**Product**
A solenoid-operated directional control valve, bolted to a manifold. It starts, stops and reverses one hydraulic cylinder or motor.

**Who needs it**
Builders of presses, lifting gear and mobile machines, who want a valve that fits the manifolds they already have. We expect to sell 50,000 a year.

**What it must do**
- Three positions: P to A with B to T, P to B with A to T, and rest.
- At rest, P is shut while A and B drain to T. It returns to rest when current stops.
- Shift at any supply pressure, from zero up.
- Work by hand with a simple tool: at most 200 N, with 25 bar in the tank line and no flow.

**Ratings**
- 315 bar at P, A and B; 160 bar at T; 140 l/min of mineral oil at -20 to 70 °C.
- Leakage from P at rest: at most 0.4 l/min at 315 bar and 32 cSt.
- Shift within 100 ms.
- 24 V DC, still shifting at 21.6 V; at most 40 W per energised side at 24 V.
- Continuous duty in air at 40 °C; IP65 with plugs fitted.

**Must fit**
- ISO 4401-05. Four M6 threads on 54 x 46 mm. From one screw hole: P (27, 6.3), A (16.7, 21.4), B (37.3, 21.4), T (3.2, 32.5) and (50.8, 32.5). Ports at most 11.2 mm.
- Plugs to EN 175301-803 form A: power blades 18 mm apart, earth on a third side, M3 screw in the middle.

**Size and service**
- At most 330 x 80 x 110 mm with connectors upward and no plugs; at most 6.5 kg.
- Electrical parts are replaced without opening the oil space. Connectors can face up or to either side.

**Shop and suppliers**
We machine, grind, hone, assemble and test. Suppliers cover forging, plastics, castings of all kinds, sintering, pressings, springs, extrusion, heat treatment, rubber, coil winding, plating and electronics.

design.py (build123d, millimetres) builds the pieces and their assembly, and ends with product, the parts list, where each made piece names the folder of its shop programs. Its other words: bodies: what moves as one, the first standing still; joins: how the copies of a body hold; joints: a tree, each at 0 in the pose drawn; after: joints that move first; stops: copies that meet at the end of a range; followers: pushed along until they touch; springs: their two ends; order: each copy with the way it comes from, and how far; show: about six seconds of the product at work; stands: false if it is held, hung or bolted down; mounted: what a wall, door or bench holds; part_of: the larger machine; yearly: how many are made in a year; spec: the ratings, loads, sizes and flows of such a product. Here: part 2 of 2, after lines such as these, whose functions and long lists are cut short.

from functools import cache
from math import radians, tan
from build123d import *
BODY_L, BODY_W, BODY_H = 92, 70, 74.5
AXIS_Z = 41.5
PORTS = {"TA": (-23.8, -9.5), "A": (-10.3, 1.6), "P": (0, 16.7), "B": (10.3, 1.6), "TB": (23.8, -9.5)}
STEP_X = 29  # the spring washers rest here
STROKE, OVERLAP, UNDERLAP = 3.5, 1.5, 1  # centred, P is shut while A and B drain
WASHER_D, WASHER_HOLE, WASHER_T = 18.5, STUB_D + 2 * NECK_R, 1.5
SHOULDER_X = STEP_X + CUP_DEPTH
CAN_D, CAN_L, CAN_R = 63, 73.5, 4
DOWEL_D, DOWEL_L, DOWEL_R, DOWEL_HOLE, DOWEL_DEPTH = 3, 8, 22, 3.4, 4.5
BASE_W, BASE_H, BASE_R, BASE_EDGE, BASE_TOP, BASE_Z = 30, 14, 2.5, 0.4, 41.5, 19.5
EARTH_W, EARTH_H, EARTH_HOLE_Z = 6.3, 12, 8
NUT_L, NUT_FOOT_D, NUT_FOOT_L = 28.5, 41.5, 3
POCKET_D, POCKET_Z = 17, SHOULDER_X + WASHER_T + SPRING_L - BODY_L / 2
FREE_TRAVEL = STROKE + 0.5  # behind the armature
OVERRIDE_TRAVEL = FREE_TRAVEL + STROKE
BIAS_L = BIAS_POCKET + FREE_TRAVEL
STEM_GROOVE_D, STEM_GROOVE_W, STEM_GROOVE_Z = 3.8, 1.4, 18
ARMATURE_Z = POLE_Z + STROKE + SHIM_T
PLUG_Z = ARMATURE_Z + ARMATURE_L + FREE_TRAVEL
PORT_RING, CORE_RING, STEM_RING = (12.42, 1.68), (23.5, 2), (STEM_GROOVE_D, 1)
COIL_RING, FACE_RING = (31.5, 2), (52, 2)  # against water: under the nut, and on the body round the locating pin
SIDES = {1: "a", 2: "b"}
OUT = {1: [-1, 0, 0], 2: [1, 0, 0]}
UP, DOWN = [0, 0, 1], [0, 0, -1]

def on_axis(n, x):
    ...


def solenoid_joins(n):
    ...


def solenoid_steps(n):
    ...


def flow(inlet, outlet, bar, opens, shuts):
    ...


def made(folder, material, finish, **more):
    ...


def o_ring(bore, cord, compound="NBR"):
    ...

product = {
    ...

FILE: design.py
    "pieces": {
        "Body": made("body", "ductile iron GJS-600", "#1c3494 paint"),
        "Spool": made("spool", "case-hardening steel 16MnCr5", "ground steel"),
        "Spring washer": made("spring_washer", "free-cutting steel 11SMnPb30", "steel"),
        "Centring spring": made("spring", "spring steel", "steel"),
        "Pole core": made("pole_core", "mild steel S235", "zinc steel"),
        "Gap ring": made("gap_ring", "stainless steel 304", "stainless steel"),
        "Guide tube": made("guide_tube", "mild steel S235", "zinc steel"),
        "End plug": made("end_plug", "mild steel S235", "zinc steel"),
        "Bearing foil": made("bearing_foil", "brass C260", "brass"),
        "Armature": made("armature", "free-cutting steel 11SMnPb30", "ground steel"),
        "Bias spring": made("bias_spring", "spring steel", "steel"),
        "Shim": made("shim", "brass C260", "brass"),
        "Push pin": made("push_pin", "stainless steel 316", "stainless steel"),
        "Override pin": made("override_pin", "brass C360", "brass"),
        "Override button": made("override_button", "brass C360", "brass"),
        "Coil can": made("can", "steel DC01", "zinc steel", set=True),
        "Flux washer": made("flux_washer", "mild steel S235", "zinc steel", set=True),
        "Flux ring": made("flux_ring", "steel DC01", "zinc steel"),
        "Bobbin": made("bobbin", "PA6-GF30", "black plastic"),
        "Winding": made("winding", "copper winding", "copper"),
        "Cover tape": made("cover_tape", "insulation winding", "white plastic"),
        "Encapsulation": made("encapsulation", "PA6-GF30", "black plastic"),
        "Terminal carrier": made("carrier", "PA6-GF30", "black plastic"),
        "Power terminal": made("power_terminal", "brass C260", "tin"),
        "Earth terminal": made("earth_terminal", "brass C260", "tin"),
        "Threaded insert": made("insert", "brass C360", "brass"),
        "Coil nut": made("nut", "PA6-GF30", "black plastic"),
        "Nameplate": made("nameplate", "aluminium 5052-H32", "#3f3634 paint"),
        "Drive rivet": {"bought": "grooved pin 2 x 4, round head, steel, ISO 8746", "material": "mild steel", "finish": "zinc steel", "grams": 0.15},
        "Locating pin": {"bought": f"ISO2338 {DOWEL_D}x{DOWEL_L}"},
        "Port seal": {"bought": "square seal ring 12.42 x 1.68 x 1.68, NBR 90", "material": "rubber NBR", "finish": "black rubber", "grams": 0.15},
        "Core O-ring": o_ring(*CORE_RING),
        "Coil O-ring": o_ring(*COIL_RING),
        "Face O-ring": o_ring(*FACE_RING),
        "Override O-ring": o_ring(*STEM_RING, "FKM"),  # it is in place, behind chill jaws, when the plug is welded
    },
    "bodies": {
        "housing": ["Body-1"],
        "spool": ["Spool-1", "Centring spring-1", "Centring spring-2"],
        **{f"washer {side}": [f"Spring washer-{n}"] for n, side in SIDES.items()},
        **{f"armature {side}": [f"{piece}-{n}" for piece in ("Armature", "Shim", "Push pin", "Bias spring")] for n, side in SIDES.items()},
        **{f"override {side}": [f"Override {piece}-{n}" for piece in ("pin", "O-ring", "button")] for n, side in SIDES.items()},
    },
    "joins": [*solenoid_joins(1), *solenoid_joins(2), *[[f"Drive rivet-{n}", "Body-1", "press"] for n in SIDES],
              *[[f"Port seal-{k + 1}", "Body-1", "press"] for k in range(len(PORTS))]],
    "joints": [
        {"name": "shift", "type": "slide", "on": "housing", "moves": "spool", "at": on_axis(1, 0), "axis": OUT[2], "range": [-STROKE, STROKE]},
        *[{"name": f"lift {side}", "type": "slide", "on": "housing", "moves": f"washer {side}", "at": on_axis(n, STEP_X), "axis": OUT[n],
           "range": [0, STROKE]} for n, side in SIDES.items()],
        *[{"name": f"pull {side}", "type": "slide", "on": "housing", "moves": f"armature {side}", "at": on_axis(n, BODY_L / 2 + ARMATURE_Z),
           "axis": OUT[3 - n], "range": [-STROKE, STROKE]} for n, side in SIDES.items()],
        # An override itself pushes armature and spool, once it has crossed the free travel
        *[{"name": f"press {side}", "type": "slide", "on": "housing", "moves": f"override {side}", "at": on_axis(n, BODY_L / 2 + PLUG_Z + STEM_GROOVE_Z),
           "axis": OUT[3 - n], "range": [0, OVERRIDE_TRAVEL], "after": {"shift": -OUT[n][0] * STROKE}} for n, side in SIDES.items()],
    ],
    "stops": [stop for n, side in SIDES.items() for stop in (
        {"joint": f"pull {side}", "at": STROKE, "between": [f"Shim-{n}", f"Pole core-{n}"]},
        {"joint": f"press {side}", "at": 0, "between": [f"Override pin-{n}", f"End plug-{n}"]},
        {"joint": f"press {side}", "at": OVERRIDE_TRAVEL, "between": [f"Override button-{n}", f"End plug-{n}"]})],
    "followers": [follower for n, side in SIDES.items() for follower in (
        {"joint": f"lift {side}", "between": [f"Spring washer-{n}", "Spool-1"], "toward": -1},
        {"joint": f"pull {side}", "between": [f"Push pin-{n}", "Spool-1"], "toward": 1})],  # the idle armature follows, the live one drives
    "springs": [spring for n, side in SIDES.items() for spring in (
        {"copy": f"Centring spring-{n}", "from": [f"washer {side}", on_axis(n, SHOULDER_X + WASHER_T)], "to": ["housing", on_axis(n, BODY_L / 2 + POCKET_Z)]},
        {"copy": f"Bias spring-{n}", "from": [f"armature {side}", on_axis(n, BODY_L / 2 + PLUG_Z - BIAS_L)], "to": [f"override {side}", on_axis(n, BODY_L / 2 + PLUG_Z)]})],
    "order": [
        {"put": ["Body-1"]}, {"put": ["Spool-1"], "from": OUT[2], "travel": 95}, *solenoid_steps(1), *solenoid_steps(2),
        {"put": [f"Port seal-{k + 1}" for k in range(len(PORTS))], "from": DOWN, "travel": 10},
        {"put": ["Nameplate-1"], "from": UP, "travel": 10}, {"put": ["Drive rivet-1", "Drive rivet-2"], "from": UP, "travel": 10}],
    "show": [*[{"move": {"shift": x}, "seconds": 0.8} for x in (STROKE, 0, -STROKE, 0)],
             {"move": {"press a": FREE_TRAVEL}, "seconds": 0.8}, {"move": {"press a": OVERRIDE_TRAVEL, "shift": STROKE}, "seconds": 0.8},
             {"move": {"press a": 0, "shift": 0}, "seconds": 1.2}],
    "stands": False, "mounted": ["Body-1"], "part_of": "hydraulic manifold",
    "spec": {
        "size": [BODY_L + 2 * (CAN_L + NUT_L), BODY_W, AXIS_Z + BASE_TOP + EARTH_H], "grams": 5500, "volts": 24, "watts": 35,
        "ip": 65,  # with the mating plugs and their gaskets fitted
        "mates": [["Body-1", "NG10 valve"], *[[f"Encapsulation-{n}", "coil A", [OUT[n][0] * (BODY_L / 2 + BASE_Z), 0, AXIS_Z + BASE_TOP], UP] for n in SIDES]],
        # The motor is a solenoid, hot and at 90% of its voltage. Pull and flow force are those of the worst place, 1.8 along the stroke, where the
        # P edge passes 160 l/min at 350 bar; at the stroke's end the pull is 300 N and the flow forces all but cancel
        "work": [{"drive": "shift", "by": "motor", "rated": 160, "out": "lift b", "travel": STROKE, "newtons": 100}],
        "flows": [flow("P", "B", 350, STROKE, 0), flow("P", "A", 350, -STROKE, 0),
                  *[flow(port, f"T{port}", 210, at, -x) for port, x in (("A", STROKE), ("B", -STROKE)) for at in (0, x)]],
        "loads": [{"in": "Body-1", "bar": 350}, *[{"in": f"{piece}-{n}", "bar": 210} for n in SIDES for piece in ("Gap ring", "Guide tube", "End plug")],
                  {"joint": "press a", "newtons": 250}],
    },
}
